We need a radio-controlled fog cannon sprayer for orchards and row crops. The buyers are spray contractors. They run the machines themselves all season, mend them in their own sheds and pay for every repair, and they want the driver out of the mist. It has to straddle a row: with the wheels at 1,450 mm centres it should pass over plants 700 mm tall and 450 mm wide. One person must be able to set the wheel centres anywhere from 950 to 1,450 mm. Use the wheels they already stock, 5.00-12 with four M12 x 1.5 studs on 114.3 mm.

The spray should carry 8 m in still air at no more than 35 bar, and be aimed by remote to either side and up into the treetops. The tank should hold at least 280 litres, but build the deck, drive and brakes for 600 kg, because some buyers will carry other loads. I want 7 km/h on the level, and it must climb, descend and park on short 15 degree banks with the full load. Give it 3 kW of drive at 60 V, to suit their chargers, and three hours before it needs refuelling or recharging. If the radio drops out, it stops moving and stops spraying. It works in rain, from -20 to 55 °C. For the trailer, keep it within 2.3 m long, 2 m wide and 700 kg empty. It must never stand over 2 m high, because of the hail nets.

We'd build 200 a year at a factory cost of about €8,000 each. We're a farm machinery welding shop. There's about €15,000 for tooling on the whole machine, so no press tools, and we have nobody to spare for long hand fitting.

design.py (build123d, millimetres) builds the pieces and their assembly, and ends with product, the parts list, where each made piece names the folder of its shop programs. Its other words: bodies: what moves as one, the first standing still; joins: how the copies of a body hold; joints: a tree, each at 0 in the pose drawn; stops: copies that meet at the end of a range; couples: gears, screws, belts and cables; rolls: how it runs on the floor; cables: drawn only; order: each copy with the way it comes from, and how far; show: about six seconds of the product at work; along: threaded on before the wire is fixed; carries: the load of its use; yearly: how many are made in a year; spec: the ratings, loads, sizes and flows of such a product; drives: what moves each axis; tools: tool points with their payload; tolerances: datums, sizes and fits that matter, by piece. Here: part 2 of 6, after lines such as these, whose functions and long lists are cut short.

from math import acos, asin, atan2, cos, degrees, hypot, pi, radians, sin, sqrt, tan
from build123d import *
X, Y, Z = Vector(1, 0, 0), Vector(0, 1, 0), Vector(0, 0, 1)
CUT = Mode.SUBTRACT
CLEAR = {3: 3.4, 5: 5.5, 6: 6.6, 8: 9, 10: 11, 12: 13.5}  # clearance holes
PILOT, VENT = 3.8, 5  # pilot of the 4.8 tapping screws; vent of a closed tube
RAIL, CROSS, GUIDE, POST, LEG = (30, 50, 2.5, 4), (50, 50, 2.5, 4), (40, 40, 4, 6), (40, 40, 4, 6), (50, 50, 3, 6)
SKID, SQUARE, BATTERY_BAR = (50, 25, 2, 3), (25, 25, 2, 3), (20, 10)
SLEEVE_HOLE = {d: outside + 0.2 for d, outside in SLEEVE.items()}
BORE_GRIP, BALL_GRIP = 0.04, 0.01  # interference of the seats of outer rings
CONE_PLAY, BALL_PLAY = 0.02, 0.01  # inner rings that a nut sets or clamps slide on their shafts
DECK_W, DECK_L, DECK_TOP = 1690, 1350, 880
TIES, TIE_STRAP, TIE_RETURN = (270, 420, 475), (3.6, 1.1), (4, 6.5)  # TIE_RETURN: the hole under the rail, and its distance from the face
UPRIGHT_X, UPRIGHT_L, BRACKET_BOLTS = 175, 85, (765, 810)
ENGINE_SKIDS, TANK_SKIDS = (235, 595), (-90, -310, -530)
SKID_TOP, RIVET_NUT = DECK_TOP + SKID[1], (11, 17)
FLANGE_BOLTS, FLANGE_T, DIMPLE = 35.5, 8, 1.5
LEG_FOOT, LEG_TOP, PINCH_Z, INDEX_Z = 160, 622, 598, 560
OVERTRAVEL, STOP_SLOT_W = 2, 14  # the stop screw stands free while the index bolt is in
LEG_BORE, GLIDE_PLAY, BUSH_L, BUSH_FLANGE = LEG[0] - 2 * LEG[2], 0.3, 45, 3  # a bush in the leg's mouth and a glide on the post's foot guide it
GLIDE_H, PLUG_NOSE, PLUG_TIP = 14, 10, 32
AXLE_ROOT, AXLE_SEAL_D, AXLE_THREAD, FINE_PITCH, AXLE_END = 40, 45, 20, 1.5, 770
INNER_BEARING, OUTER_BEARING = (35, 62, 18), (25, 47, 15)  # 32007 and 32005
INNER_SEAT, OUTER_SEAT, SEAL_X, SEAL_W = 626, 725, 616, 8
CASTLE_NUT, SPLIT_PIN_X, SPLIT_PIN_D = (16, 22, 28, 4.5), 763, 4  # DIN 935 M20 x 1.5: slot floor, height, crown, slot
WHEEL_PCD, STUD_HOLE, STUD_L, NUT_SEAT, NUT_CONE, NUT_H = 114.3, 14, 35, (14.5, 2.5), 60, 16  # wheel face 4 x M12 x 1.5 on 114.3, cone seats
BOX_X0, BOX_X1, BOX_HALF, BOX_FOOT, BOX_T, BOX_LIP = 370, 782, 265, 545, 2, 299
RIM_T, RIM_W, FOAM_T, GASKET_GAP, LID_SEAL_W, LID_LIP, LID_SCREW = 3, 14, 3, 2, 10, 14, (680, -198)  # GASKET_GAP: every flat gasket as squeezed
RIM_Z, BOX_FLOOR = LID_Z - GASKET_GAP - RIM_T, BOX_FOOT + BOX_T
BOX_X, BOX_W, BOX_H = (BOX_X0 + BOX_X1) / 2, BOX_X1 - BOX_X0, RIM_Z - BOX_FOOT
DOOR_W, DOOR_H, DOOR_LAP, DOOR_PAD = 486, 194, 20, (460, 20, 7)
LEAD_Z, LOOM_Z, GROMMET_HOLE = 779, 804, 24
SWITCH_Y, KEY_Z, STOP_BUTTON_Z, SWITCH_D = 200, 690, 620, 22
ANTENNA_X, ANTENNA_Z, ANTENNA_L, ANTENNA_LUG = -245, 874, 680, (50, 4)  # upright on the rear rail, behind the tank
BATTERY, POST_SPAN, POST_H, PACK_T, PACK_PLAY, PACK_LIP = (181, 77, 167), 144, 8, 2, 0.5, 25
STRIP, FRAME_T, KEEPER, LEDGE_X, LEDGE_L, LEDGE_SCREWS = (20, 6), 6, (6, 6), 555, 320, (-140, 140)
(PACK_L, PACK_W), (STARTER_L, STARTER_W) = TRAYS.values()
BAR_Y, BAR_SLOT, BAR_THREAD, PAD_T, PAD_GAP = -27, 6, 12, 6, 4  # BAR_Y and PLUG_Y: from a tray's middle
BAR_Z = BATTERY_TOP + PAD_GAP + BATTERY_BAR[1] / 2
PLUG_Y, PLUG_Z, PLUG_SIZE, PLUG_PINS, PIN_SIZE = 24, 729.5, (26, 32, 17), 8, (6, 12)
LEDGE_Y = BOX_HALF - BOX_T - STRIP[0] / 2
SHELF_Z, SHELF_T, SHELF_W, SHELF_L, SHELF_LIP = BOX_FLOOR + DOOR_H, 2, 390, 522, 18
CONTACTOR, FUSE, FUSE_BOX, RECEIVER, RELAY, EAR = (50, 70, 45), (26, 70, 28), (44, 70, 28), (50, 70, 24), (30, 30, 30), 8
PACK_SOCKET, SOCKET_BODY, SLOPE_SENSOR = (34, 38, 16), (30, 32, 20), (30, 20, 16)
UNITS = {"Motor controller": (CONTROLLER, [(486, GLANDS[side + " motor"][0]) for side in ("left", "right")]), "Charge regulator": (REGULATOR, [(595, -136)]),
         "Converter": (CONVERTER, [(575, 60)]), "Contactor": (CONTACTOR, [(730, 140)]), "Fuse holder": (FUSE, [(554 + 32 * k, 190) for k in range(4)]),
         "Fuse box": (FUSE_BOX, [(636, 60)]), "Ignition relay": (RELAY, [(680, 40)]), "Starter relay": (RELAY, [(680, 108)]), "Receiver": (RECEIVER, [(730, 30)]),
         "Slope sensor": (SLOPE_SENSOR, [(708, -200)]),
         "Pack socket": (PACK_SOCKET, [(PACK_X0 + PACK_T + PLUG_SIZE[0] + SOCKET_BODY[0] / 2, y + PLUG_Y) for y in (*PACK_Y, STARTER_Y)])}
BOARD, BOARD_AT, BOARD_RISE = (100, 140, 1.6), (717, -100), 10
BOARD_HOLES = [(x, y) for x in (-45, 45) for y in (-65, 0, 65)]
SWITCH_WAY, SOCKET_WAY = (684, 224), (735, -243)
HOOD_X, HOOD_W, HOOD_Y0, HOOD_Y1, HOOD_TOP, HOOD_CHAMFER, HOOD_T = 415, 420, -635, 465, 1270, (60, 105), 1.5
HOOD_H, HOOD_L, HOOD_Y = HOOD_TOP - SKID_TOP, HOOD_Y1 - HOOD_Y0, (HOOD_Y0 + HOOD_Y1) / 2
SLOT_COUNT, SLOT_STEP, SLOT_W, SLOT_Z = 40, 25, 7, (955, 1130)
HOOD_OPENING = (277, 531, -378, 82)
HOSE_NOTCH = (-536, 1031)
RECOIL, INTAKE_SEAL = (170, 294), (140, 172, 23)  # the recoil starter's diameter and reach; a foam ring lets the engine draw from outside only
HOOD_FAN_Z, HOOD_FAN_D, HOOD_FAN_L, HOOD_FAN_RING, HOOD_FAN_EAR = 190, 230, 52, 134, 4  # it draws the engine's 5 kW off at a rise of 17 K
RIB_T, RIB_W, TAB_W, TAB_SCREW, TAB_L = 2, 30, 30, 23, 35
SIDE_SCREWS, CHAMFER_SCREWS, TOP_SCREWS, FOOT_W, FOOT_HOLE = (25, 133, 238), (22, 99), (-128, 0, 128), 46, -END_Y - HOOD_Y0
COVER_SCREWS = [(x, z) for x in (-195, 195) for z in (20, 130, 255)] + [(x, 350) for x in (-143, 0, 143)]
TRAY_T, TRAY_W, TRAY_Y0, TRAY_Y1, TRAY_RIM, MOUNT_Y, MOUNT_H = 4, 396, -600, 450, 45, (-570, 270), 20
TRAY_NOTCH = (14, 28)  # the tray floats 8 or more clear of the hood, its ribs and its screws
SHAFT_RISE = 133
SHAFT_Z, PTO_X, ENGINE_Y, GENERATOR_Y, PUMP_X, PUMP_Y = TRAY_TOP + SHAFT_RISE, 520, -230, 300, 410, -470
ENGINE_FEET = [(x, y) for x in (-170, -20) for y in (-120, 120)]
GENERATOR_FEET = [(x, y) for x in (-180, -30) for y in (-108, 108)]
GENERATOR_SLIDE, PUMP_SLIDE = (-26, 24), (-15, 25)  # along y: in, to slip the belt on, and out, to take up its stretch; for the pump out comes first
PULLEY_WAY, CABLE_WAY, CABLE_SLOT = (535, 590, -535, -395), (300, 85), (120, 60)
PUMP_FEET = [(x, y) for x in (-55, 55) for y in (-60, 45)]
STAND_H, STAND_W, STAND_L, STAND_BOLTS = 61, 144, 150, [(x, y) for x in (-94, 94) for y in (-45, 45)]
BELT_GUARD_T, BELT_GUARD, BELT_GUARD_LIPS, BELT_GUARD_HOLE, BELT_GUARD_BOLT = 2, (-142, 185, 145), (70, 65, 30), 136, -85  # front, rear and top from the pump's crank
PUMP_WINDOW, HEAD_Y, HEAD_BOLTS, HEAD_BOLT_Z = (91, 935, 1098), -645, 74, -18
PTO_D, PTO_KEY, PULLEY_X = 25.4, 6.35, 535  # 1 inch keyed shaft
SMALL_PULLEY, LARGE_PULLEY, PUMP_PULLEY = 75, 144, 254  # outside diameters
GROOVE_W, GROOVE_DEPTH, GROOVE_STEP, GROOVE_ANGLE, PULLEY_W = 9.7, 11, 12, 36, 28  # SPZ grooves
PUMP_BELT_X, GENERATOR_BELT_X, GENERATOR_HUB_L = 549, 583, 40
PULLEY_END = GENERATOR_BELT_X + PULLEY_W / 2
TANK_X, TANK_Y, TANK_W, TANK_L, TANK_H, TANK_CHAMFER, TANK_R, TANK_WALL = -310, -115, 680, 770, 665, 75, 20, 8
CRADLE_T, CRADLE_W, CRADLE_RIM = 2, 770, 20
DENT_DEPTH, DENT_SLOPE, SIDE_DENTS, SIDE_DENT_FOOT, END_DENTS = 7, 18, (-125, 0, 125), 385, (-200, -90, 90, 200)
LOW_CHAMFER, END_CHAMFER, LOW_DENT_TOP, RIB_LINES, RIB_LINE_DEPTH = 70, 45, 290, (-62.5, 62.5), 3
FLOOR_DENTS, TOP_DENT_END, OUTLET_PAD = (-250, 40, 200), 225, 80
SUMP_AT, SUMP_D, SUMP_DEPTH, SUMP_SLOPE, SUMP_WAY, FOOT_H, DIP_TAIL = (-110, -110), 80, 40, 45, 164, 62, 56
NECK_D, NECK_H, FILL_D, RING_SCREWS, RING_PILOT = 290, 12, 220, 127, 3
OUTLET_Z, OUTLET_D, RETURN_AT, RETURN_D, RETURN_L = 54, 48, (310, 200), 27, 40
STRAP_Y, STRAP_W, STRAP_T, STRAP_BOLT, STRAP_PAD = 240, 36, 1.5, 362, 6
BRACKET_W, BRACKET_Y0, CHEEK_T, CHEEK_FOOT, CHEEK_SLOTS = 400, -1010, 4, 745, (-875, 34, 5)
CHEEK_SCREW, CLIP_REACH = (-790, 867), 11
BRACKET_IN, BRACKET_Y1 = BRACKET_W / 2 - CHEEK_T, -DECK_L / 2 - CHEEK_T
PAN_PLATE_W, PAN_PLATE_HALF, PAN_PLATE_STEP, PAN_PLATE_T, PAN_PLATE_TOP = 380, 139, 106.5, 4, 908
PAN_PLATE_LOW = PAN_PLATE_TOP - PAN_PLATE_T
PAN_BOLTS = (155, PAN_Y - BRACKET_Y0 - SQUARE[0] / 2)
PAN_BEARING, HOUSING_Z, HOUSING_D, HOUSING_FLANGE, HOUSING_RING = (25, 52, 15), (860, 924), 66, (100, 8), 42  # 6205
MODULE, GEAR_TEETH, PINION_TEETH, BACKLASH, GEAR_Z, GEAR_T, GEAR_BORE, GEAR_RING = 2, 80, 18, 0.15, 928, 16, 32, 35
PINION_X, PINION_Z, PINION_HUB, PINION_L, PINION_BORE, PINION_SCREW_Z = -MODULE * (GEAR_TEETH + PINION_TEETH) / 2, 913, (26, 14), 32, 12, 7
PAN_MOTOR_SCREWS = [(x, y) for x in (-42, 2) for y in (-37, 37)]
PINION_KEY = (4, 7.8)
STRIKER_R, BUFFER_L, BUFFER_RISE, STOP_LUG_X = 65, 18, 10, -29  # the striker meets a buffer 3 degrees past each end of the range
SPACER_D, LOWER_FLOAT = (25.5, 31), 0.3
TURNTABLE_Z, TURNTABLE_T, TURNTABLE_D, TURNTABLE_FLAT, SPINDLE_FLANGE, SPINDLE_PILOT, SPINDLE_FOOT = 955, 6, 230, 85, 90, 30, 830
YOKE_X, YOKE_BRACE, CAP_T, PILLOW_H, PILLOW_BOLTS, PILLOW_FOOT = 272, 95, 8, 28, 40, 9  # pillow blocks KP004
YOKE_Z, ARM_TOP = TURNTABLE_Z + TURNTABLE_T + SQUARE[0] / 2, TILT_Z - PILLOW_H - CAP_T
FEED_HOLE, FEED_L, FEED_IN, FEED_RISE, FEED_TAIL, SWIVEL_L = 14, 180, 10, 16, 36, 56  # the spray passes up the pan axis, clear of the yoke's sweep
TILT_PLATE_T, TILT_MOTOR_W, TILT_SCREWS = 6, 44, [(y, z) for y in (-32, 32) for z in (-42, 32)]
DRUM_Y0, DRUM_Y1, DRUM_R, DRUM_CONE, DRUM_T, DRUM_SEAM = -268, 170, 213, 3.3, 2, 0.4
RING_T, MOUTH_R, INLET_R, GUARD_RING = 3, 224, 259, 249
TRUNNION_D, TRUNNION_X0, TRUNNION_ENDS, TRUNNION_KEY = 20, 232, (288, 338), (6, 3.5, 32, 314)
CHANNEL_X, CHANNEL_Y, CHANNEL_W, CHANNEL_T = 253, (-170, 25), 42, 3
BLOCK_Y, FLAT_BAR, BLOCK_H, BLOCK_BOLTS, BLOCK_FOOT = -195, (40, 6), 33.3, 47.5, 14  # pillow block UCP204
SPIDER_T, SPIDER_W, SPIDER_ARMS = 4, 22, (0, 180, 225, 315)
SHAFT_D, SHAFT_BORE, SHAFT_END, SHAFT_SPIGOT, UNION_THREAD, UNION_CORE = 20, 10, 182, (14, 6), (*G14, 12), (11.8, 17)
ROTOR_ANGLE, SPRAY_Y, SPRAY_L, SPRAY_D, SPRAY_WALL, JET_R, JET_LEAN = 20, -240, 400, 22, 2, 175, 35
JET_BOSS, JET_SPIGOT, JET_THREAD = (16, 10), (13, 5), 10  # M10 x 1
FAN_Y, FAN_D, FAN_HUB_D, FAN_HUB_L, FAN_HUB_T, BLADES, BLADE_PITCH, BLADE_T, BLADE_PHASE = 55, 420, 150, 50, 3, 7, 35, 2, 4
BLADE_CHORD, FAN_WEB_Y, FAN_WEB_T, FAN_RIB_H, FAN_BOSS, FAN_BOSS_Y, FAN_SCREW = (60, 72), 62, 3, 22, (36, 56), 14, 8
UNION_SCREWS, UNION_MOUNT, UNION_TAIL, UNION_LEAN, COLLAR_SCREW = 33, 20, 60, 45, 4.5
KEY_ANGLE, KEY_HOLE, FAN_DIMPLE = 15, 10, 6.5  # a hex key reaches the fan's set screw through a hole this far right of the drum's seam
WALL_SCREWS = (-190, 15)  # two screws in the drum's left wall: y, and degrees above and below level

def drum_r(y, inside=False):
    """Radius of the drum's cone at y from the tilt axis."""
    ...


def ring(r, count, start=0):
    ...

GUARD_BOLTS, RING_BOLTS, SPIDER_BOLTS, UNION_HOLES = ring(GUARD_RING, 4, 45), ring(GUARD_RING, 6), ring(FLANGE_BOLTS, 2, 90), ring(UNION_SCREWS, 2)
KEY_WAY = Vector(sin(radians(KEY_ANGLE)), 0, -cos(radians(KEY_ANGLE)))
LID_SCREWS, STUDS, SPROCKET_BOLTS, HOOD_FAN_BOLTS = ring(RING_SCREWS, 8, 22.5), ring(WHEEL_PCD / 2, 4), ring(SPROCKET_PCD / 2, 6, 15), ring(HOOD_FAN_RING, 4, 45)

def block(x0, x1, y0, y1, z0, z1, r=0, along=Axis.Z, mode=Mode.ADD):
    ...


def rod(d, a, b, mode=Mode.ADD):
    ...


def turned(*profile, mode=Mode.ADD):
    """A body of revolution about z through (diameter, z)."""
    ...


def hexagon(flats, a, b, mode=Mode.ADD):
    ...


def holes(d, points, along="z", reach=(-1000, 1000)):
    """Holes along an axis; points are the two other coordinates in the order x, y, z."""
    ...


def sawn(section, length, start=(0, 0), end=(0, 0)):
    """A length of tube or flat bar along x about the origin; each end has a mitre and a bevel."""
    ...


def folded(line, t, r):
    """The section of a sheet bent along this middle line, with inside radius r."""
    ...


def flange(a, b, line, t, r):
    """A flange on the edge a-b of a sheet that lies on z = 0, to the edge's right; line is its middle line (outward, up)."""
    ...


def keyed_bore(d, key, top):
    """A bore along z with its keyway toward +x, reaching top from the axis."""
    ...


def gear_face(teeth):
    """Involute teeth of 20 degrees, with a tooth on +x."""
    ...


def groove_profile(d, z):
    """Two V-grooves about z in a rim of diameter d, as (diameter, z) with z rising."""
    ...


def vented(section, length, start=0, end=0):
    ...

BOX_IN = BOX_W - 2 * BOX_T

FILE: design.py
def make_battery_guide():
    """One lies beside the packs, one stands behind them, and one lies over their far ends and under the shelf."""
    with BuildPart() as guide:
        sawn(STRIP, BOX_IN - 14)
    return guide.part


def make_tray_keeper():
    """Along the door's lintel, over the near ends of the trays."""
    with BuildPart() as keeper:
        sawn(KEEPER, DOOR_W)
    return keeper.part


def make_shelf_ledge():
    with BuildPart() as ledge:
        sawn(STRIP, LEDGE_L)
        holes(5, [(x, 0) for x in LEDGE_SCREWS])
    return ledge.part


def battery_tray(length, width):
    """The end at the door has a hand hole and carries the plug; the far end is cut down to pass under the socket."""
    t, near, far = PACK_T, DOOR_H - 1, DOOR_H - STRIP[1] - 1
    x, y, up = length / 2 - 2 * t, width / 2 - 2 * t, lambda high: [(1.5 * t, t / 2), (1.5 * t, high)]
    with BuildPart() as tray:
        block(-x, x, -y, y, 0, t)
        for s, high in ((1, far), (-1, near)):
            flange((s * (x - 1), s * y), (-s * (x - 1), s * y), up(PACK_LIP), t, t)
            flange((s * x, s * (1 - y)), (s * x, s * (y - 1)), up(high), t, t)
        block(x, length, BAR_Y + BATTERY_BAR[0], width, BATTERY[2] - 4, far, mode=CUT)
        with BuildSketch(Plane.YZ):
            with Locations((BAR_Y, BAR_Z - BOX_FLOOR)):
                SlotCenterToCenter(BAR_SLOT, CLEAR[5], 90)
        extrude(amount=length, both=True, mode=CUT)
        with BuildSketch(Plane.YZ):
            with Locations((0, BATTERY[2] - 30)):
                SlotOverall(round(0.6 * width), 28)
        extrude(amount=-length, mode=CUT)
        holes(CLEAR[5], [(PLUG_Y + s, PLUG_Z - BOX_FLOOR) for s in (-PLUG_PINS, PLUG_PINS)], "x", (-length, 0))
    return tray.part


def make_battery_tray():
    """It holds one string of five blocks, which foam pads press to its far end and to one side."""
    return battery_tray(PACK_L, PACK_W)


def make_starter_tray():
    return battery_tray(STARTER_L, STARTER_W)


def clamp_bar(tray_length):
    """It is pressed down on its pad and screwed to the tray's ends, whose slots take up the batteries' height."""
    half = tray_length / 2 - PACK_T
    with BuildPart() as bar:
        sawn(BATTERY_BAR, 2 * half)
        for s in (1, -1):
            holes(5, [(0, 0)], "x", (s * half, s * (half - BAR_THREAD)))
            holes(4.2, [(0, 0)], "x", (s * half, s * (half - BAR_THREAD - 3)))
    return bar.part


def make_battery_bar():
    return clamp_bar(PACK_L)


def make_starter_bar():
    return clamp_bar(STARTER_L)


def make_antenna_lug():
    side, t = ANTENNA_LUG
    with BuildPart() as lug:
        with BuildSketch() as outline:
            Rectangle(side, side)
            fillet(outline.vertices().group_by(Axis.Y)[0], 10)
            Circle(SWITCH_D / 2 + 0.2, mode=CUT)
        extrude(amount=t)
    return lug.part


def unit_screws(size, x=0, y=0):
    return [(x, y + s * (size[1] / 2 + EAR)) for s in (-1, 1)]


def make_shelf():
    """Screwed on a ledge of the front and the rear wall, and resting on a third, it parts the batteries from all that sparks."""
    side = (SHELF_W - SHELF_T) / 2
    with BuildPart() as shelf:
        extrude(Plane.XZ * folded([(-side, SHELF_LIP), (-side, SHELF_T / 2), (side, SHELF_T / 2), (side, SHELF_LIP)], SHELF_T, SHELF_T), SHELF_L / 2, both=True)
        with BuildSketch():
            with Locations([(x - BOX_X, y) for x, y in UNITS["Pack socket"][1]]):
                RectangleRounded(SOCKET_BODY[0] + 1, SOCKET_BODY[1] + 1, 2)
        extrude(amount=SHELF_T, mode=CUT)
        holes(GROMMET_HOLE, [(x - BOX_X, y) for x, y in (SWITCH_WAY, SOCKET_WAY)])
        holes(CLEAR[5], [(LEDGE_X - BOX_X + x, s * LEDGE_Y) for x in LEDGE_SCREWS for s in (-1, 1)] + [(LID_SCREW[0] - BOX_X, LID_SCREW[1])])
        holes(PILOT, [p for size, spots in UNITS.values() for x, y in spots for p in unit_screws(size, x - BOX_X, y)])
        holes(4.2, [(BOARD_AT[0] - BOX_X + x, BOARD_AT[1] + y) for x, y in BOARD_HOLES])
    return shelf.part


def make_control_board():
    with BuildPart() as board:
        with BuildSketch():
            Rectangle(*BOARD[:2])
        extrude(amount=BOARD[2])
        holes(3.2, BOARD_HOLES)
    return board.part


# ---------------------------------------------------------------- power unit and hood
def make_engine_tray():
    side, middle = (TRAY_W - TRAY_T) / 2, (TRAY_Y0 + TRAY_Y1) / 2
    with BuildPart() as tray:
        section = folded([(-side, TRAY_RIM), (-side, TRAY_T / 2), (side, TRAY_T / 2), (side, TRAY_RIM)], TRAY_T, TRAY_T)
        extrude(Plane.XZ * section, (TRAY_Y1 - TRAY_Y0) / 2, both=True)
        holes(CLEAR[8], [(x - HOOD_X, y - middle) for x in ENGINE_SKIDS for y in MOUNT_Y])
        holes(CLEAR[10], [(PTO_X - HOOD_X + x, ENGINE_Y - middle + y) for x, y in ENGINE_FEET])
        for x in (-TRAY_W / 2, TRAY_W / 2):
            block(x - TRAY_NOTCH[0], x + TRAY_NOTCH[0], TRAY_Y1 - middle - TRAY_NOTCH[1], TRAY_Y1 - middle, 0, TRAY_RIM, mode=CUT)
        x0, x1, y0, y1 = PULLEY_WAY  # here the pump's belt passes under its pulley
        block(x0 - HOOD_X, x1 - HOOD_X, y0 - middle, y1 - middle, 0, TRAY_T, 10, mode=CUT)
        with BuildSketch():
            for (x0, y0), feet, slide, d in (((PTO_X, GENERATOR_Y), GENERATOR_FEET, GENERATOR_SLIDE, 10), ((PUMP_X, PUMP_Y), STAND_BOLTS, PUMP_SLIDE, 8)):
                with Locations([(x0 - HOOD_X + x, y0 - middle + y + sum(slide) / 2) for x, y in feet]):
                    SlotCenterToCenter(slide[1] - slide[0], CLEAR[d], 90)
            with Locations((CABLE_WAY[0] - HOOD_X, CABLE_WAY[1] - middle)):
                SlotOverall(*CABLE_SLOT, 90)
        extrude(amount=TRAY_T, mode=CUT)
    return tray.part


def make_pump_stand():
    half = [(STAND_W / 2, STAND_H - TRAY_T / 2), (STAND_W / 2, TRAY_T / 2), (STAND_W / 2 + 38, TRAY_T / 2)]
    with BuildPart() as stand:
        extrude(Plane.XZ * folded([(-x, z) for x, z in half[::-1]] + half, TRAY_T, TRAY_T), STAND_L / 2, both=True)
        holes(CLEAR[8], STAND_BOLTS + PUMP_FEET)
    return stand.part


def make_belt_guard():
    """It walls the pump's belt off from the window, and slides with the pump. Its origin lies on the crank; x runs toward the engine, y up."""
    t, (front, rear, top), (front_lip, top_lip, foot) = BELT_GUARD_T, BELT_GUARD, BELT_GUARD_LIPS
    x0, y0, y1, lip = front + 2 * t, TRAY_T - SHAFT_RISE + 2 * t, top - 2 * t, lambda high: [(1.5 * t, t / 2), (1.5 * t, high)]
    with BuildPart() as guard:
        block(x0, rear, y0, y1, 0, t)
        flange((x0, y1 - 1), (x0, y0), lip(front_lip), t, t)
        flange((rear, y1), (x0 + 1, y1), lip(top_lip), t, t)
        flange((-STAND_L / 2, y0), (STAND_L / 2, y0), lip(-foot), t, t)
        holes(BELT_GUARD_HOLE, [(0, 0)])
        holes(CLEAR[8], [(y, PUMP_X + x - PTO_X) for x, y in STAND_BOLTS if x > 0], "y", (-SHAFT_RISE, y0))
        with BuildSketch():
            with Locations((ENGINE_Y + BELT_GUARD_BOLT - PUMP_Y - sum(PUMP_SLIDE) / 2, 0)):
                SlotCenterToCenter(PUMP_SLIDE[1] - PUMP_SLIDE[0], CLEAR[8])
        extrude(amount=t, mode=CUT)
    return guard.part


PULLEY_L, PULLEY_STEP = PULLEY_END - PULLEY_X, GENERATOR_BELT_X - PULLEY_W / 2 - PULLEY_X
ENGINE_PULLEY = [(SMALL_PULLEY - 1, 0), (SMALL_PULLEY, 0.5), (SMALL_PULLEY, PULLEY_STEP), (LARGE_PULLEY, PULLEY_STEP),
                 (LARGE_PULLEY, PULLEY_L - 0.5), (LARGE_PULLEY - 1, PULLEY_L)]
GENERATOR_PULLEY = [(54, 0), (55, 0.5), (55, GENERATOR_HUB_L - PULLEY_W), (LARGE_PULLEY, GENERATOR_HUB_L - PULLEY_W),
                    (LARGE_PULLEY, GENERATOR_HUB_L - 0.5), (LARGE_PULLEY - 1, GENERATOR_HUB_L)]
ENGINE_GROOVES = [(SMALL_PULLEY, PUMP_BELT_X - PULLEY_X), (LARGE_PULLEY, GENERATOR_BELT_X - PULLEY_X)]
GENERATOR_GROOVES = [(LARGE_PULLEY, GENERATOR_HUB_L - PULLEY_W / 2)]
PTO_BORE, PTO_KEYWAY = PTO_D + 0.03, 15.7


def pulley(profile, grooves):
    with BuildPart() as wheel:
        turned((0, 0), *profile, (0, profile[-1][1]))
        for d, z in grooves:
            edge = groove_profile(d, z)
            turned(*edge[:4], mode=CUT)
            turned(*edge[4:], mode=CUT)
        keyed_bore(PTO_BORE, PTO_KEY + 0.05, PTO_KEYWAY)
    return wheel.part


def make_engine_pulley():
    return pulley(ENGINE_PULLEY, ENGINE_GROOVES)


def make_generator_pulley():
    return pulley(GENERATOR_PULLEY, GENERATOR_GROOVES)


def chamfered(width, height, chamfer, inset=0, foot=0):
    """The outline of hood or tank, anticlockwise from the foot on the right, drawn in by inset."""
    slant = atan2(chamfer[0], chamfer[1])
    right = [(width / 2 - inset, foot), (width / 2 - inset, height - chamfer[1] - inset * tan(slant / 2)),
             (width / 2 - chamfer[0] - inset * tan(pi / 4 - slant / 2), height - inset)]
    return right + [(-x, z) for x, z in right[::-1]]


def hood_outline(inset=0, foot=0):
    return chamfered(HOOD_W, HOOD_H, HOOD_CHAMFER, inset, foot)


def hood_screws():
    """Each screw through the hood's skin: its place on the outline, and the outward direction."""
    foot, knee, top = (Vector(p) for p in hood_outline()[:3])
    slant = (top - knee).normalized()
    right = [(foot + Y * z, X) for z in SIDE_SCREWS] + [(knee + slant * s, slant.cross(Z)) for s in CHAMFER_SCREWS]
    return right + [(Vector(-p.X, p.Y), Vector(-n.X, n.Y)) for p, n in right] + [(Vector(x, HOOD_H), Y) for x in TOP_SCREWS]


def make_hood():
    """Its origin is the middle of its foot."""
    x0, x1, y0, y1 = HOOD_OPENING
    slots = [(k - (SLOT_COUNT - 1) / 2) * SLOT_STEP for k in range(SLOT_COUNT)]
    with BuildPart() as hood:
        extrude(Plane.XZ * folded(hood_outline(HOOD_T / 2), HOOD_T, 2), HOOD_L / 2, both=True)
        block(x0 - HOOD_X, x1 - HOOD_X, y0 - HOOD_Y, y1 - HOOD_Y, HOOD_H - 5, HOOD_H + 5, 12, mode=CUT)
        for side, row in ((1, slots), (-1, [y for y in slots[2:] if abs(HOOD_Y + y - ENGINE_Y) > INTAKE_SEAL[1] / 2 + SLOT_W])):
            with BuildSketch(Plane.YZ):
                with Locations([(y, sum(SLOT_Z) / 2 - SKID_TOP) for y in row]):
                    SlotOverall(SLOT_Z[1] - SLOT_Z[0], SLOT_W, 90)
            extrude(amount=side * HOOD_W, mode=CUT)
        holes(INTAKE_SEAL[0], [(ENGINE_Y - HOOD_Y, SHAFT_Z - SKID_TOP)], "x", (-HOOD_W, 0))  # the engine's cooling air
        y, z = HOSE_NOTCH  # open below, so that the hood lifts off past the hoses
        block(-HOOD_W, 0, -HOOD_L, y - HOOD_Y, -20, z - SKID_TOP, 8, Axis.X, CUT)
        for p, n in hood_screws():
            for y in (TAB_SCREW - HOOD_L / 2, HOOD_L / 2 - TAB_SCREW):
                spot, out = Vector(p.X, y, p.Y), Vector(n.X, 0, n.Y)
                rod(CLEAR[5], spot - out * 3, spot + out, CUT)
    return hood.part


def make_hood_rib():
    """The web lies on z = 0; the tabs rise into the hood, the feet point out of it."""
    t, edge = RIB_T, HOOD_T + 2 * RIB_T
    with BuildPart() as rib:
        with BuildSketch():
            Polygon(*hood_outline(edge, 2 * t), align=None)
            Polygon(*hood_outline(RIB_W, RIB_W), align=None, mode=CUT)
        extrude(amount=t)
        for p, n in hood_screws():
            root, along = p - n * edge, Z.cross(n) * TAB_W / 2
            flange(root - along, root + along, [(1.5 * t, t / 2), (1.5 * t, TAB_L)], t, t)
            rod(PILOT, p + Z * TAB_SCREW, p - n * edge + Z * TAB_SCREW, CUT)
        for x in (s - HOOD_X for s in ENGINE_SKIDS):
            flange((x - FOOT_W / 2, 2 * t), (x + FOOT_W / 2, 2 * t), [(1.5 * t, t / 2), (1.5 * t, FOOT_HOLE - 14)], t, t)
            holes(CLEAR[8], [(x, FOOT_HOLE)], "y")
            holes(CLEAR[5], [(x - 14, FOOT_HOLE), (x + 14, FOOT_HOLE)], "y")
        holes(PILOT, COVER_SCREWS, reach=(0, t))
    return rib.part


def cover(window):
    with BuildPart() as plate:
        with BuildSketch() as outline:
            Polygon(*hood_outline(0, 5), align=None)
            fillet(outline.vertices(), 3)
        extrude(amount=HOOD_T)
        holes(CLEAR[5], COVER_SCREWS)
        if window:
            half, z0, z1 = PUMP_WINDOW
            block(PUMP_X - HOOD_X - half, PUMP_X - HOOD_X + half, z0 - SKID_TOP, z1 - SKID_TOP, -1, 3, 3, mode=CUT)
        else:
            holes(HOOD_FAN_D, [(0, HOOD_FAN_Z)])
            holes(CLEAR[6], [(x, HOOD_FAN_Z + z) for x, z in HOOD_FAN_BOLTS])
    return plate.part


def make_front_cover():
    return cover(True)


def make_rear_cover():
    return cover(False)

# ---------------------------------------------------------------- tank
def tank_body(inset=0):
    """The tank's outer body, or with inset the room inside it; its origin is the middle of its underside."""
    slope = radians(DENT_SLOPE)
    grow, flare = inset * tan(slope / 2), 20

    def dent(spot, out, along, length, width, depth=DENT_DEPTH):
        floor = Plane(origin=Vector(spot) - out * (depth + inset), x_dir=along, z_dir=out)
        rims = [floor.offset(h) * Wire.make_rect(length + 2 * (grow + h / tan(slope)), width + 2 * (grow + h / tan(slope))) for h in (0, flare)]
        return Solid.make_loft(rims, ruled=True)

    def low_corners(width, chamfer):
        cut, side = chamfer + inset * tan(pi / 8), width / 2 - inset
        return [(-side, cut), (cut - width / 2, inset), (width / 2 - cut, inset), (side, cut)]

    with BuildPart() as pad:  # it fills the front chamfer under the outlet
        half, reach = OUTLET_PAD / 2 - inset * sqrt(2), END_CHAMFER + inset
        with BuildSketch(Plane(origin=Y * -TANK_L / 2, x_dir=X, z_dir=(0, -1, 1))):
            Polygon((-half, 0), (half, 0), (half + reach, reach), (-half - reach, reach), align=None)
        extrude(amount=2 * reach, both=True)
        block(-TANK_W, TANK_W, inset - TANK_L / 2, 0, inset, TANK_H, TANK_R - inset, Axis.X, Mode.INTERSECT)
    with BuildPart() as body:
        with BuildSketch(Plane.XZ):
            Polygon(*low_corners(TANK_W, LOW_CHAMFER), *chamfered(TANK_W, TANK_H, (TANK_CHAMFER, TANK_CHAMFER), inset)[1:-1], align=None)
        extrude(amount=TANK_L, both=True)
        with BuildSketch(Plane.YZ):
            Polygon(*low_corners(TANK_L, END_CHAMFER), (TANK_L / 2 - inset, 2 * TANK_H), (inset - TANK_L / 2, 2 * TANK_H), align=None)
        extrude(amount=TANK_W, both=True, mode=Mode.INTERSECT)
        fillet(body.edges(), TANK_R - inset)
        add(pad.part)
        for s in (1, -1):
            slant, up = Vector(s, 0, 1).normalized(), Vector(-s, 0, 1).normalized()
            add([dent((s * TANK_W / 2, y, SIDE_DENT_FOOT + 150), X * s, Z, 300, 55) for y in SIDE_DENTS], mode=CUT)
            add([dent((s * TANK_W / 2, y, LOW_DENT_TOP / 2), X * s, Z, LOW_DENT_TOP, 55) for y in SIDE_DENTS], mode=CUT)
            add([dent((s * TANK_W / 2, y, TANK_H / 2), X * s, Z, TANK_H, 4, RIB_LINE_DEPTH) for y in RIB_LINES], mode=CUT)
            add([dent((s * (TANK_W - TANK_CHAMFER) / 2, y, TANK_H - TANK_CHAMFER / 2), slant, up, 170, 55) for y in SIDE_DENTS], mode=CUT)
            add([dent((x, s * TANK_L / 2, TANK_H / 2), Y * s, Z, TANK_H + 40, 40) for x in END_DENTS], mode=CUT)
            add([dent((x, s * TANK_L / 2, TANK_H), Z, Y, TANK_L - 2 * TOP_DENT_END, 40) for x in END_DENTS], mode=CUT)
            edge, over = Vector(0, s, 1).normalized(), Vector(0, -s, 1).normalized()
            add([dent(Vector(x, s * TANK_L / 2, TANK_H) - edge * TANK_R * (sqrt(2) - 1), edge, over, 100, 40) for x in END_DENTS], mode=CUT)
        add([dent((0, y, 0), -Z, X, TANK_W - 280, 40) for y in FLOOR_DENTS], mode=CUT)  # the last of the liquid runs round their ends to the sump
        lean = radians(SUMP_SLOPE)
        r, deep = SUMP_D / 2 - inset * tan(pi / 4 - lean / 2), SUMP_DEPTH + flare
        sump = Solid.make_cone(r, r + deep * tan(lean), deep, Plane((*SUMP_AT, inset - SUMP_DEPTH)))
        add(sump.fillet(TANK_R - inset, sump.edges().sort_by(Axis.Z)[:1]))
        top, d = TANK_H + NECK_H - inset, NECK_D - 2 * grow
        turned((0, top), (d, top), (d + 2 * flare / tan(slope), top - flare), (0, top - flare))
    return body.part


def make_tank():
    with BuildPart() as tank:
        add(tank_body())
        add(tank_body(TANK_WALL), mode=CUT)
        holes(FILL_D, [(0, 0)], reach=(TANK_H - 20, TANK_H + 20))
        holes(RING_PILOT, LID_SCREWS, reach=(TANK_H - 20, TANK_H + 20))
        holes(OUTLET_D, [(0, OUTLET_Z)], "y", (-TANK_L, 0))
        holes(RETURN_D, [RETURN_AT], "x", (0, TANK_W))
        holes(RETURN_D, [SUMP_AT], reach=(-SUMP_DEPTH, 0))  # the drain cock
    return tank.part


def make_tank_tray():
    end = TANK_L / 2 + 3 + CRADLE_T / 2
    with BuildPart() as tray:
        section = folded([(-end, CRADLE_RIM), (-end, CRADLE_T / 2), (end, CRADLE_T / 2), (end, CRADLE_RIM)], CRADLE_T, CRADLE_T)
        extrude(Plane.YZ * section, CRADLE_W / 2, both=True)
        holes(CLEAR[8], [(x, y) for x in (-STRAP_BOLT, STRAP_BOLT) for y in (-STRAP_Y, STRAP_Y)])
        holes(SUMP_WAY, [SUMP_AT])
    return tray.part


def make_tank_strap():
    over = chamfered(TANK_W, TANK_H, (TANK_CHAMFER, TANK_CHAMFER), -STRAP_T / 2, STRAP_PAD + STRAP_T / 2)
    toe = (STRAP_BOLT + 14, over[0][1])
    with BuildPart() as strap:
        extrude(Plane.XZ * folded([toe, *over, (-toe[0], toe[1])], STRAP_T, 3), STRAP_W / 2, both=True)
        holes(CLEAR[8], [(-STRAP_BOLT, 0), (STRAP_BOLT, 0)])
    return strap.part


# ---------------------------------------------------------------- cannon bracket and pan axis
def bracket_bar(length):
    with BuildPart() as bar:
        sawn(SQUARE, length)
        holes(SLEEVE_HOLE[6], [(-PAN_BOLTS[0], 0), (PAN_BOLTS[0], 0)])
    return bar.part


def make_front_bar():
    return bracket_bar(2 * BRACKET_IN)


def make_rear_bar():
    return bracket_bar(2 * (BRACKET_IN - SQUARE[0]))


SIDE_BAR_Y = (BRACKET_Y0 + SQUARE[0], BRACKET_Y1 - CHEEK_T - 2)


def make_side_bar():
    with BuildPart() as bar:
        sawn(SQUARE, SIDE_BAR_Y[1] - SIDE_BAR_Y[0])
        holes(PILOT, [(CHEEK_SCREW[0] - sum(SIDE_BAR_Y) / 2, CHEEK_SCREW[1] - DECK_TOP + SQUARE[1] / 2)], "y")
    return bar.part


def make_right_cheek():
    """The web lies on z = 0, x runs along travel from the deck's end, y down from the deck's top; the flange rises inward."""
    t, nose, drop = CHEEK_T, BRACKET_Y0 + DECK_L / 2, DECK_TOP - CHEEK_FOOT
    first, step, count = CHEEK_SLOTS
    with BuildPart() as cheek:
        with BuildSketch():
            Polygon((nose, 0), (-2 * t, 0), (-2 * t, drop), (-30, drop), (nose, SQUARE[0]), align=None)
            with Locations([(first + DECK_L / 2 + k * step, 34) for k in range(count)]):
                SlotOverall(44, 6, 90, mode=CUT)
            with Locations((CHEEK_SCREW[0] + DECK_L / 2, DECK_TOP - CHEEK_SCREW[1])):
                Circle(CLEAR[5] / 2, mode=CUT)
        extrude(amount=t)
        flange((-2 * t, 0), (-2 * t, drop), [(1.5 * t, t / 2), (1.5 * t, BRACKET_W / 2 - UPRIGHT_X + 22)], t, t)
        holes(CLEAR[10], [(DECK_TOP - z, BRACKET_W / 2 - UPRIGHT_X) for z in BRACKET_BOLTS], "x")
    return cheek.part


def make_left_cheek():
    with BuildPart() as cheek:
        add(make_right_cheek())
        mirror(about=Plane.XZ, mode=Mode.REPLACE)
    return cheek.part


def make_pan_plate():
    t, top = PAN_PLATE_T, PAN_PLATE_TOP - DECK_TOP
    half = [(PAN_PLATE_STEP, top - t / 2), (PAN_PLATE_STEP, t / 2), (PAN_PLATE_HALF, t / 2)]
    with BuildPart() as plate:
        extrude(Plane.YZ * folded([(-y, z) for y, z in half[::-1]] + half, t, t), PAN_PLATE_W / 2, both=True)
        holes(CLEAR[6], [(a * PAN_BOLTS[0], b * PAN_BOLTS[1]) for a in (-1, 1) for b in (-1, 1)] + ring(HOUSING_RING, 4, 45))
        holes(HOUSING_D + 0.4, [(0, 0)])
        holes(20, [(PINION_X, 0)])
        holes(CLEAR[5], [(PINION_X + x, y) for x, y in PAN_MOTOR_SCREWS])
    return plate.part


def make_stop_lug():
    """y rises from the pan plate; it carries a buffer end-on to the striker."""
    with BuildPart() as lug:
        with BuildSketch() as outline:
            Rectangle(26, GEAR_Z - PAN_PLATE_TOP - 1.5, align=(Align.CENTER, Align.MIN))
            fillet(outline.vertices().group_by(Axis.Y)[-1], 5)
            with Locations((0, BUFFER_RISE)):
                Circle(CLEAR[6] / 2, mode=CUT)
        extrude(amount=PAN_PLATE_T)
    return lug.part


HOUSING_L, HOUSING_SEAT = HOUSING_Z[1] - HOUSING_Z[0], PAN_PLATE_LOW - HOUSING_Z[0]
PAN_JOURNAL, PAN_SEAT = PAN_BEARING[0] - BALL_PLAY, PAN_BEARING[1] - BALL_GRIP
HOUSING_OUTSIDE = [(HOUSING_D - 2, 0), (HOUSING_D, 1), (HOUSING_D, HOUSING_SEAT - HOUSING_FLANGE[1]), (HOUSING_FLANGE[0], HOUSING_SEAT - HOUSING_FLANGE[1]),
                   (HOUSING_FLANGE[0], HOUSING_SEAT), (HOUSING_D, HOUSING_SEAT), (HOUSING_D, HOUSING_L - 1), (HOUSING_D - 2, HOUSING_L)]
LOWER_SEAT, SPACER_LENGTH = PAN_BEARING[2] + LOWER_FLOAT, HOUSING_L - 2 * PAN_BEARING[2]  # only the upper outer ring lies on a shoulder
HOUSING_INSIDE = [(PAN_BEARING[1] + 1.5, 0), (PAN_SEAT, 0.75), (PAN_SEAT, LOWER_SEAT), (46, LOWER_SEAT), (46, HOUSING_L - PAN_BEARING[2]),
                  (PAN_SEAT, HOUSING_L - PAN_BEARING[2]), (PAN_SEAT, HOUSING_L - 0.75), (PAN_BEARING[1] + 1.5, HOUSING_L)]


def make_pan_housing():
    with BuildPart() as housing:
        turned(*HOUSING_OUTSIDE, *HOUSING_INSIDE[::-1])
        holes(6, ring(HOUSING_RING, 4, 45))
    return housing.part


def make_bearing_spacer():
    """The spindle's nut clamps both inner rings on it, and not through the balls."""
    return make_sleeve(*SPACER_D, SPACER_LENGTH)


SPINDLE_PROFILE = [(d, z - SPINDLE_FOOT) for d, z in (
    (18, SPINDLE_FOOT), (20, SPINDLE_FOOT + 1), (20, HOUSING_Z[0] + 1), (PAN_BEARING[0] - 1, HOUSING_Z[0] + 1), (PAN_JOURNAL, HOUSING_Z[0] + 1.5),
    (PAN_JOURNAL, HOUSING_Z[1]), (GEAR_BORE - 1, HOUSING_Z[1]), (GEAR_BORE - 0.04, HOUSING_Z[1] + 0.5), (GEAR_BORE - 0.04, GEAR_Z + GEAR_T),
    (SPINDLE_FLANGE, GEAR_Z + GEAR_T), (SPINDLE_FLANGE, TURNTABLE_Z), (SPINDLE_PILOT, TURNTABLE_Z), (SPINDLE_PILOT, TURNTABLE_Z + 4), (SPINDLE_PILOT - 2, TURNTABLE_Z + 5))]


def make_pan_spindle():
    with BuildPart() as spindle:
        turned((FEED_HOLE, 0), *SPINDLE_PROFILE, (FEED_HOLE, SPINDLE_PROFILE[-1][1]))
        holes(CLEAR[8], ring(GEAR_RING, 4, 45))
    return spindle.part


def make_pan_gear():
    with BuildPart() as gear:
        extrude(gear_face(GEAR_TEETH), GEAR_T)
        turned((0, 0), (GEAR_BORE + 1, 0), (GEAR_BORE, 0.5), (GEAR_BORE, GEAR_T - 0.5), (GEAR_BORE + 1, GEAR_T), (0, GEAR_T), mode=CUT)
        holes(8, ring(GEAR_RING, 4, 45) + [(STRIKER_R, 0)])
    return gear.part


def make_pan_pinion():
    with BuildPart() as pinion:
        extrude(Plane.XY.offset(PINION_HUB[1]) * gear_face(PINION_TEETH), PINION_L - PINION_HUB[1])
        rod(PINION_HUB[0], (0, 0, 0), (0, 0, PINION_HUB[1]))
        keyed_bore(PINION_BORE + 0.02, PINION_KEY[0] + 0.03, PINION_KEY[1])
        holes(6, [(0, PINION_SCREW_Z)], "x", (-PINION_HUB[0], 0))
    return pinion.part


def make_turntable():
    with BuildPart() as table:
        with BuildSketch() as outline:
            Circle(TURNTABLE_D / 2)
            with Locations((0, -TURNTABLE_FLAT)):
                Rectangle(TURNTABLE_D, TURNTABLE_D, align=(Align.CENTER, Align.MAX), mode=CUT)
            fillet(outline.vertices().group_by(Axis.Y)[0], 15)
            with Locations((0, -56)):
                SlotOverall(125, 12, mode=CUT)
        extrude(amount=TURNTABLE_T)
        holes(SPINDLE_PILOT + 0.3, [(0, 0)])
        holes(CLEAR[8], ring(GEAR_RING, 4, 45))
    return table.part


# ---------------------------------------------------------------- yoke and drum
def make_yoke_bar():
    with BuildPart() as bar:
        sawn(SQUARE, 2 * YOKE_X, (45, 0), (-45, 0))
        holes(FEED_HOLE, [(0, 0)], "y")
    return bar.part


def make_yoke_arm():
    with BuildPart() as arm:
        sawn(SQUARE, ARM_TOP - YOKE_Z, (45, 0))
    return arm.part


def make_yoke_brace():
    return vented(SQUARE, YOKE_BRACE * sqrt(2), -45, 45)


def make_yoke_cap():
    with BuildPart() as cap:
        with BuildSketch():
            RectangleRounded(SQUARE[0], 2 * PILLOW_BOLTS + 26, 4)
        extrude(amount=CAP_T)
        holes(CLEAR[8], [(0, -PILLOW_BOLTS), (0, PILLOW_BOLTS)])
    return cap.part


def make_tilt_plate():
    """Its origin lies on the tilt axis; the trunnion drops into the open slot."""
    with BuildPart() as plate:
        with BuildSketch() as outline:
            Polygon((-9, -125), (9, -125), (44, -50), (44, 44), (-44, 44), (-44, -50), align=None)
            fillet(outline.vertices(), 6)
            with Locations((0, 40)):
                SlotCenterToCenter(80, TRUNNION_D + 6, 90, mode=CUT)
        extrude(amount=TILT_PLATE_T)
        holes(6, TILT_SCREWS)
    return plate.part


def wall_screws():
    """Each one's place on the drum's inside, from the tilt axis, and the outward direction."""
    (y, angle), cone = WALL_SCREWS, radians(DRUM_CONE)
    ways = [Vector(-cos(radians(angle)), 0, s * sin(radians(angle))) for s in (-1, 1)]
    return [(way * drum_r(y, True) + Y * y, way * cos(cone) - Y * sin(cone)) for way in ways]


def make_drum():
    """A rolled cone along z from its mouth, with the butt seam on +y."""
    length, cone = DRUM_Y1 - DRUM_Y0, radians(DRUM_CONE)
    outside = [(2 * DRUM_R, 0), (2 * drum_r(DRUM_Y1), length)]
    with BuildPart() as drum:
        turned(*outside, *[(d - 2 * DRUM_T * cos(cone), z + DRUM_T * sin(cone)) for d, z in outside[::-1]])
        block(-DRUM_SEAM / 2, DRUM_SEAM / 2, 0, INLET_R, -1, length + 1, mode=CUT)
        on_drum, y = Plane(origin=Y * DRUM_Y0, x_dir=X, z_dir=Y).to_local_coords, Y * (FAN_BOSS_Y + FAN_SCREW)
        rod(KEY_HOLE, on_drum(y), on_drum(y + KEY_WAY * INLET_R), CUT)
        for spot, out in wall_screws():
            rod(CLEAR[5], on_drum(spot - out * 2), on_drum(spot + out * 4), CUT)
    return drum.part


def make_mouth_ring():
    with BuildPart() as rim:
        with BuildSketch():
            Circle(MOUTH_R)
            Circle(round(drum_r(DRUM_Y0 + RING_T) + 0.1, 1), mode=CUT)
        extrude(amount=RING_T)
        holes(4, ring(MOUTH_R - 5.3, 6, 5))
    return rim.part


def make_inlet_ring():
    with BuildPart() as rim:
        with BuildSketch():
            Circle(INLET_R)
            Circle(round(drum_r(DRUM_Y1) + 0.1, 1), mode=CUT)
        extrude(amount=RING_T)
        holes(CLEAR[6], GUARD_BOLTS + RING_BOLTS)
    return rim.part


def make_trunnion_bracket():
    """The back lies on z = 0, x runs along the drum from the trunnion; the legs follow the cone."""
    side, (y0, y1) = (CHANNEL_W - CHANNEL_T) / 2, CHANNEL_Y
    leg_h = lambda y: CHANNEL_X - sqrt(drum_r(y) ** 2 - (CHANNEL_W / 2 - CHANNEL_T) ** 2) - 0.05
    with BuildPart() as bracket:
        section = folded([(-side, 50), (-side, CHANNEL_T / 2), (side, CHANNEL_T / 2), (side, 50)], CHANNEL_T, CHANNEL_T)
        extrude(Plane.YZ.offset(y0) * section, y1 - y0, dir=X)
        split(bisect_by=Plane(origin=(y0, 0, leg_h(y0)), z_dir=(leg_h(y1) - leg_h(y0), 0, y0 - y1)))
        holes(TRUNNION_D + 0.3, [(0, 0)])
    return bracket.part


def make_bracket_cap():
    """It closes the bracket's front end; its origin lies on the drum's axis."""
    with BuildPart() as cap:
        with BuildSketch() as outline:
            Rectangle(CHANNEL_X, CHANNEL_W, align=(Align.MIN, Align.CENTER))
            fillet(outline.vertices().group_by(Axis.X)[-1], 2 * CHANNEL_T)
            Circle(round(drum_r(CHANNEL_Y[0]) + 0.1, 1), mode=CUT)
        extrude(amount=CHANNEL_T)
    return cap.part


def trunnion_profile(end):
    length = end - TRUNNION_X0
    return [(TRUNNION_D - 2, 0), (TRUNNION_D, 1), (TRUNNION_D, length - 1), (TRUNNION_D - 2, length)]


def make_trunnion():
    with BuildPart() as pin:
        turned((0, 0), *trunnion_profile(TRUNNION_ENDS[0]), (0, TRUNNION_ENDS[0] - TRUNNION_X0))
    return pin.part


def make_drive_trunnion():
    width, depth, length, x = TRUNNION_KEY
    with BuildPart() as pin:
        turned((0, 0), *trunnion_profile(TRUNNION_ENDS[1]), (0, TRUNNION_ENDS[1] - TRUNNION_X0))
        with BuildSketch(Plane.YZ.offset(TRUNNION_D / 2 - depth)):
            with Locations((0, x - TRUNNION_X0)):
                SlotOverall(length, width, 90)
        extrude(amount=depth, mode=CUT)
    return pin.part


def make_bearing_shelf():
    drop = BLOCK_H + FLAT_BAR[1] / 2
    half = sqrt(drum_r(BLOCK_Y, True) ** 2 - drop ** 2)
    bevel = degrees(atan2(drop, half))
    with BuildPart() as shelf:
        sawn(FLAT_BAR, 2 * half - 0.3, (-DRUM_CONE, -bevel), (DRUM_CONE, bevel))
        holes(CLEAR[10], [(-BLOCK_BOLTS, 0), (BLOCK_BOLTS, 0)])
    return shelf.part


SHELF_LOW = BLOCK_H + FLAT_BAR[1]
STRUT_L = drum_r(BLOCK_Y, True) - SHELF_LOW - 0.1


def make_shelf_strut():
    with BuildPart() as strut:
        sawn(FLAT_BAR, STRUT_L, end=(DRUM_CONE, 0))
    return strut.part


def make_spider():
    """It carries the rear bearing and comes off to let the fan in."""
    with BuildPart() as spider:
        with BuildSketch():
            Circle(INLET_R)
            Circle(GUARD_RING - 11, mode=CUT)
            Circle(FLANGE_BOLTS + 14)
            for angle in SPIDER_ARMS:
                Rectangle(GUARD_RING, SPIDER_W, rotation=angle, align=(Align.MIN, Align.CENTER))
        extrude(amount=SPIDER_T)
        holes(30, [(0, 0)])
        holes(CLEAR[8], SPIDER_BOLTS)
        holes(CLEAR[6], GUARD_BOLTS + RING_BOLTS)
        holes(5, UNION_HOLES)
    return spider.part


# ---------------------------------------------------------------- rotor
SHAFT_Y0 = SPRAY_Y + SPRAY_D / 2 - SHAFT_SPIGOT[1]
SHAFT_L, DIMPLE_Z = SHAFT_END - SHAFT_Y0, FAN_BOSS_Y + FAN_SCREW - SHAFT_Y0
SHAFT_PROFILE = [(SHAFT_SPIGOT[0], 0), SHAFT_SPIGOT, (SHAFT_D, SHAFT_SPIGOT[1]), (SHAFT_D, SHAFT_L - 1), (SHAFT_D - 2, SHAFT_L)]


def make_rotor_shaft():
    (d, _, depth), (core, drilled) = UNION_THREAD, UNION_CORE
    with BuildPart() as shaft:
        turned((SHAFT_BORE, 0), *SHAFT_PROFILE, (d, SHAFT_L), (d, SHAFT_L - depth), (core, SHAFT_L - depth), (core, SHAFT_L - drilled),
               (SHAFT_BORE, SHAFT_L - drilled - 0.54))
        holes(FAN_DIMPLE, [(0, DIMPLE_Z)], "x", (SHAFT_D / 2 - DIMPLE, SHAFT_D))  # it places and drives the fan
    return shaft.part


def jet_way(s):
    return Vector(0, -cos(radians(JET_LEAN)), s * sin(radians(JET_LEAN)))


def make_spray_arm():
    with BuildPart() as arm:
        rod(SPRAY_D, X * -SPRAY_L / 2, X * SPRAY_L / 2)
        holes(SPRAY_D - 2 * SPRAY_WALL, [(0, 0)], "x")
        holes(SHAFT_SPIGOT[0] + 0.2, [(0, 0)], "y", (0, SPRAY_D))
        for s in (1, -1):
            rod(JET_SPIGOT[0] + 0.2, X * s * JET_R, X * s * JET_R + jet_way(s) * SPRAY_D, CUT)
    return arm.part


PLUG_PROFILE = [(SPRAY_D - 2 * SPRAY_WALL - 0.2, -4), (SPRAY_D - 2 * SPRAY_WALL - 0.2, 0), (SPRAY_D, 0), (SPRAY_D, 2), (SPRAY_D - 4, 4)]
BOSS_PROFILE = [(JET_SPIGOT[0], -JET_SPIGOT[1]), (JET_SPIGOT[0], 0), (JET_BOSS[0], 0), (JET_BOSS[0], JET_BOSS[1] - 0.5), (JET_BOSS[0] - 1, JET_BOSS[1])]
FAN_BOSS_PROFILE = [(FAN_BOSS[0] - 2, 0), (FAN_BOSS[0], 1), (FAN_BOSS[0], FAN_BOSS[1] - 1), (FAN_BOSS[0] - 2, FAN_BOSS[1])]
FAN_BORE = [(SHAFT_D + 2, 0), (SHAFT_D + 0.04, 1), (SHAFT_D + 0.04, FAN_BOSS[1] - 1), (SHAFT_D + 2, FAN_BOSS[1])]


def make_arm_plug():
    with BuildPart() as plug:
        turned((0, -4), *PLUG_PROFILE, (0, 4))
    return plug.part


def make_nozzle_boss():
    with BuildPart() as boss:
        turned((JET_THREAD, -JET_SPIGOT[1]), *BOSS_PROFILE, (JET_THREAD, JET_BOSS[1]))
    return boss.part


def make_fan_boss():
    with BuildPart() as boss:
        turned(*FAN_BOSS_PROFILE, *FAN_BORE[::-1])
        holes(6, [(0, FAN_SCREW)], "x", (0, FAN_BOSS[0]))
    return boss.part


def make_fan_rim():
    with BuildPart() as rim:
        with BuildSketch(Plane.YZ):
            Circle(FAN_HUB_D / 2)
            Circle(FAN_HUB_D / 2 - FAN_HUB_T, mode=CUT)
        extrude(amount=FAN_HUB_L / 2, both=True)
    return rim.part


def make_fan_web():
    with BuildPart() as web:
        with BuildSketch():
            Circle(FAN_HUB_D / 2 - FAN_HUB_T - 0.15)
            Circle(FAN_BOSS[0] / 2 + 0.15, mode=CUT)
        extrude(amount=FAN_WEB_T)
    return web.part


def make_fan_rib():
    r0, r1 = FAN_BOSS[0] / 2 + 0.1, FAN_HUB_D / 2 - FAN_HUB_T - 0.2
    with BuildPart() as rib:
        with BuildSketch():
            Polygon((r0, 0), (r1, 0), (r1, FAN_RIB_H), (r0, FAN_RIB_H * 0.6), align=None)
        extrude(amount=BLADE_T / 2, both=True)
    return rib.part


def make_fan_blade():
    """x runs along the chord, y outward from the fan's axis."""
    root, tip, pitch = BLADE_CHORD[0] / 2, BLADE_CHORD[1] / 2, radians(BLADE_PITCH)
    on_hub = sqrt((FAN_HUB_D / 2) ** 2 - (root * cos(pitch) - BLADE_T / 2 * sin(pitch)) ** 2) + 0.1
    on_tip = sqrt((FAN_D / 2) ** 2 - (tip * cos(pitch)) ** 2)
    with BuildPart() as blade:
        with BuildSketch() as outline:
            with BuildLine():
                ThreePointArc((-root, on_hub), (0, FAN_HUB_D / 2 + 0.15), (root, on_hub))
                ThreePointArc((-tip, on_tip), (0, FAN_D / 2), (tip, on_tip))
                Line((root, on_hub), (tip, on_tip))
                Line((-root, on_hub), (-tip, on_tip))
            make_face()
            fillet(outline.vertices().group_by(Axis.Y)[-1], 5)
        extrude(amount=BLADE_T / 2, both=True)
    return blade.part


# ---------------------------------------------------------------- standard parts
FLATS = {3: 5.5, 5: 8, 6: 10, 8: 13, 10: 16, 12: 18, 20: 30}


def make_bolt(d, length):
    with BuildPart() as bolt:
        hexagon(FLATS[d], (0, 0, 0), (0, 0, {6: 4, 8: 5.3, 10: 6.4, 12: 7.5}[d]))
        rod(d, (0, 0, 0), (0, 0, -length))
    return bolt.part


def make_cap_screw(d, length):
    with BuildPart() as screw:
        turned((0, -length), (d, -length), (d, 0), ({6: 10, 8: 13}[d], 0), ({6: 10, 8: 13}[d], d), (0, d))
        hexagon({6: 5, 8: 6}[d], (0, 0, d / 2), (0, 0, d), CUT)
    return screw.part


def make_pan_screw(d, length, point=0):
    head, high = {3: (5.6, 2.4), 3.9: (7.4, 3.1), 4.8: (9.1, 3.9), 5: (9.5, 3.7)}[d]
    with BuildPart() as screw:
        turned((0, -length), (1 if point else d, -length), (d, point - length + 0.01), (d, 0), (head, 0), (head, high / 2), (0.62 * head, high), (0, high))
        block(-d / 2, d / 2, -0.4, 0.4, high / 2, high, mode=CUT)
        block(-0.4, 0.4, -d / 2, d / 2, high / 2, high, mode=CUT)
    return screw.part


def make_set_screw(d, length):
    with BuildPart() as screw:
        rod(d, (0, 0, 0), (0, 0, -length))
        hexagon(d / 2, (0, 0, 0), (0, 0, -3), CUT)
    return screw.part


def make_nut(d, lock=True):
    high, collar = {5: (4.7, 6), 6: (5.2, 7), 8: (6.8, 9.2), 10: (8.4, 11.4), 12: (10.8, 14.4), 20: (18, 24)}[d]
    with BuildPart() as nut:
        hexagon(FLATS[d], (0, 0, 0), (0, 0, high))
        if lock:
            turned((0, high), (0.94 * FLATS[d], high), (0.8 * FLATS[d], collar), (0, collar))
        holes(d, [(0, 0)])
    return nut.part


def make_castle_nut():
    floor, high, crown, slot = CASTLE_NUT
    with BuildPart() as nut:
        hexagon(FLATS[AXLE_THREAD], (0, 0, 0), (0, 0, floor))
        rod(crown, Z * floor, Z * high)
        holes(AXLE_THREAD, [(0, 0)])
        with Locations((0, 0, high)), PolarLocations(crown / 2, 6, 90):
            Box(crown / 2, slot, 2 * (high - floor), mode=CUT)
    return nut.part


def make_split_pin():
    """Along z through the axle, its legs opened round the nut's crown."""
    wire, crown = SPLIT_PIN_D - 0.3, CASTLE_NUT[2] / 2
    with BuildPart() as pin:
        rod(wire, Z * -(AXLE_THREAD / 2 + 1), Z * (crown + 1))
        rod(2 * wire, (0, -wire / 2, -crown), (0, wire / 2, -crown))
        holes(wire, [(0, -crown)], "y")
        block(-wire / 2, wire / 2, -7, 7, crown + 0.1, crown + 0.1 + wire / 2)
    return pin.part


def make_sleeve(bore, outside, width):
    """A washer, a standoff or one ring of a bearing."""
    with BuildPart() as sleeve:
        turned((bore, 0), (outside, 0), (outside, width), (bore, width))
    return sleeve.part


def make_ring(size, outer):
    bore, outside, width = size
    depth = 0.32 * (outside - bore)
    return make_sleeve(bore + depth + 0.1, outside, width) if outer else make_sleeve(bore, bore + depth, width)


def make_taper_ring(size, outer, outward):
    """The cup, or the cone with its rollers, of a tapered bearing; outward says which way along z the cone grows."""
    bore, outside, width = size
    track = [bore + (outside - bore) * share + 0.04 * outer for share in ((0.45, 0.8) if outward else (0.8, 0.45))]
    with BuildPart() as race:
        turned((size[outer], 0), (track[0], 0), (track[1], width), (size[outer], width))
    return race.part


def make_wheel_stud():
    with BuildPart() as stud:
        turned((0, -STUD_L), (12, -STUD_L), (12, -10), (STUD_HOLE + BORE_GRIP, -9), (STUD_HOLE + BORE_GRIP, 0), (20, 0), (20, 4), (18, 5), (0, 5))
    return stud.part


def nut_cone(high):
    return [(NUT_SEAT[0], 0), (NUT_SEAT[0] + 2 * high * tan(radians(NUT_CONE / 2)), high)]


def make_wheel_nut():
    with BuildPart() as nut:
        hexagon(19, (0, 0, 0), (0, 0, NUT_H))
        turned((12, 0), *nut_cone(NUT_H), (12, NUT_H), mode=Mode.INTERSECT)
    return nut.part


def make_collar(length, bore=SHAFT_D):
    """The inner ring of an insert bearing, with the hole of its set screw on +x."""
    with BuildPart() as collar:
        add(make_sleeve(bore, 28, length))
        holes(5, [(0, length - COLLAR_SCREW)], "x", (0, 20))
    return collar.part


def make_key(width, length):
    with BuildPart() as key:
        with BuildSketch(Plane.YZ):
            SlotOverall(length, width, 90)
        extrude(amount=width)
    return key.part


def make_lip_seal():
    bore, outside = AXLE_SEAL_D, INNER_BEARING[1]
    with BuildPart() as seal:
        turned((bore, 0), (outside, 0), (outside, SEAL_W), (outside - 4, SEAL_W), (outside - 4, 2), (bore + 4, 2), (bore + 4, 6), (bore, 6))
    return seal.part


def make_dust_cap():
    d = OUTER_BEARING[1]
    with BuildPart() as cap:
        turned((d + 0.3, -8), (d + 0.3, 0), (d + 4, 0), (d + 4, 1.5), (d - 2, 1.5), (d - 6, 18), (0, 18), (0, 17), (d - 7.5, 17), (d - 4, 0), (d - 2, -8))
    return cap.part


def make_post_glide():
    """Its nose leads the post into the leg."""
    bore, size = POST[0] - 2 * POST[2] + BORE_GRIP, LEG_BORE - 2 * GLIDE_PLAY
    with BuildPart() as glide:
        for z, side in ((-GLIDE_H, size), (-GLIDE_H - PLUG_NOSE, PLUG_TIP)):
            with BuildSketch(Plane.XY.offset(z)):
                RectangleRounded(side, side, 4)
        loft(ruled=True)
        block(-size / 2, size / 2, -size / 2, size / 2, -GLIDE_H, 0, 4)
        block(-bore / 2, bore / 2, -bore / 2, bore / 2, 0, 18, 3)
        block(-11, 11, -11, 11, -GLIDE_H, 18, 2, mode=CUT)
        holes(8, [(0, 0)])  # drain
    return glide.part


def make_leg_bush():
    """Its flange lies on the leg's top; pinch bolt and stop screw pass its holes."""
    half, bore = (LEG_BORE + BORE_GRIP) / 2, POST[0] / 2 + GLIDE_PLAY
    with BuildPart() as bush:
        block(-half, half, -half, half, -BUSH_L, 0, LEG[3] - LEG[2] + 0.5)
        block(-LEG[0] / 2, LEG[0] / 2, -LEG[1] / 2, LEG[1] / 2, 0, BUSH_FLANGE, LEG[3])
        block(-bore, bore, -bore, bore, -BUSH_L, BUSH_FLANGE, POST[3], mode=CUT)
        for along in "xy":
            holes(STOP_SLOT_W, [(0, PINCH_Z - LEG_TOP)], along)
    return bush.part


def make_cable_tie():
    """Through the front wall of the rail and round its lower edge; its origin lies on that edge, and y runs into the rail."""
    (w, t), hole = TIE_STRAP, CLEAR[8] / 2
    deep, high = TIE_RETURN[1] - t / 2, RAIL[1] / 2 - sqrt(hole ** 2 - (w / 2) ** 2)
    with BuildPart() as tie:
        for grow, mode in ((t, Mode.ADD), (0, CUT)):
            with BuildSketch(Plane.YZ) as loop:
                Polygon((-grow, -grow), (deep + grow, -grow), (deep + grow, high + grow), (-grow, high + grow), align=None)
                fillet(loop.vertices().group_by(Axis.Y)[0].sort_by(Axis.X)[0], RAIL[3] + grow)
            extrude(loop.sketch, w / 2, both=True, mode=mode)
    return tie.part


def make_grommet():
    with BuildPart() as grommet:
        d = GROMMET_HOLE
        turned((16, -BOX_T - 2), (d + 3, -BOX_T - 2), (d + 3, -BOX_T), (d, -BOX_T), (d, 0), (d + 7, 0), (d + 5, 3), (16, 3))
    return grommet.part
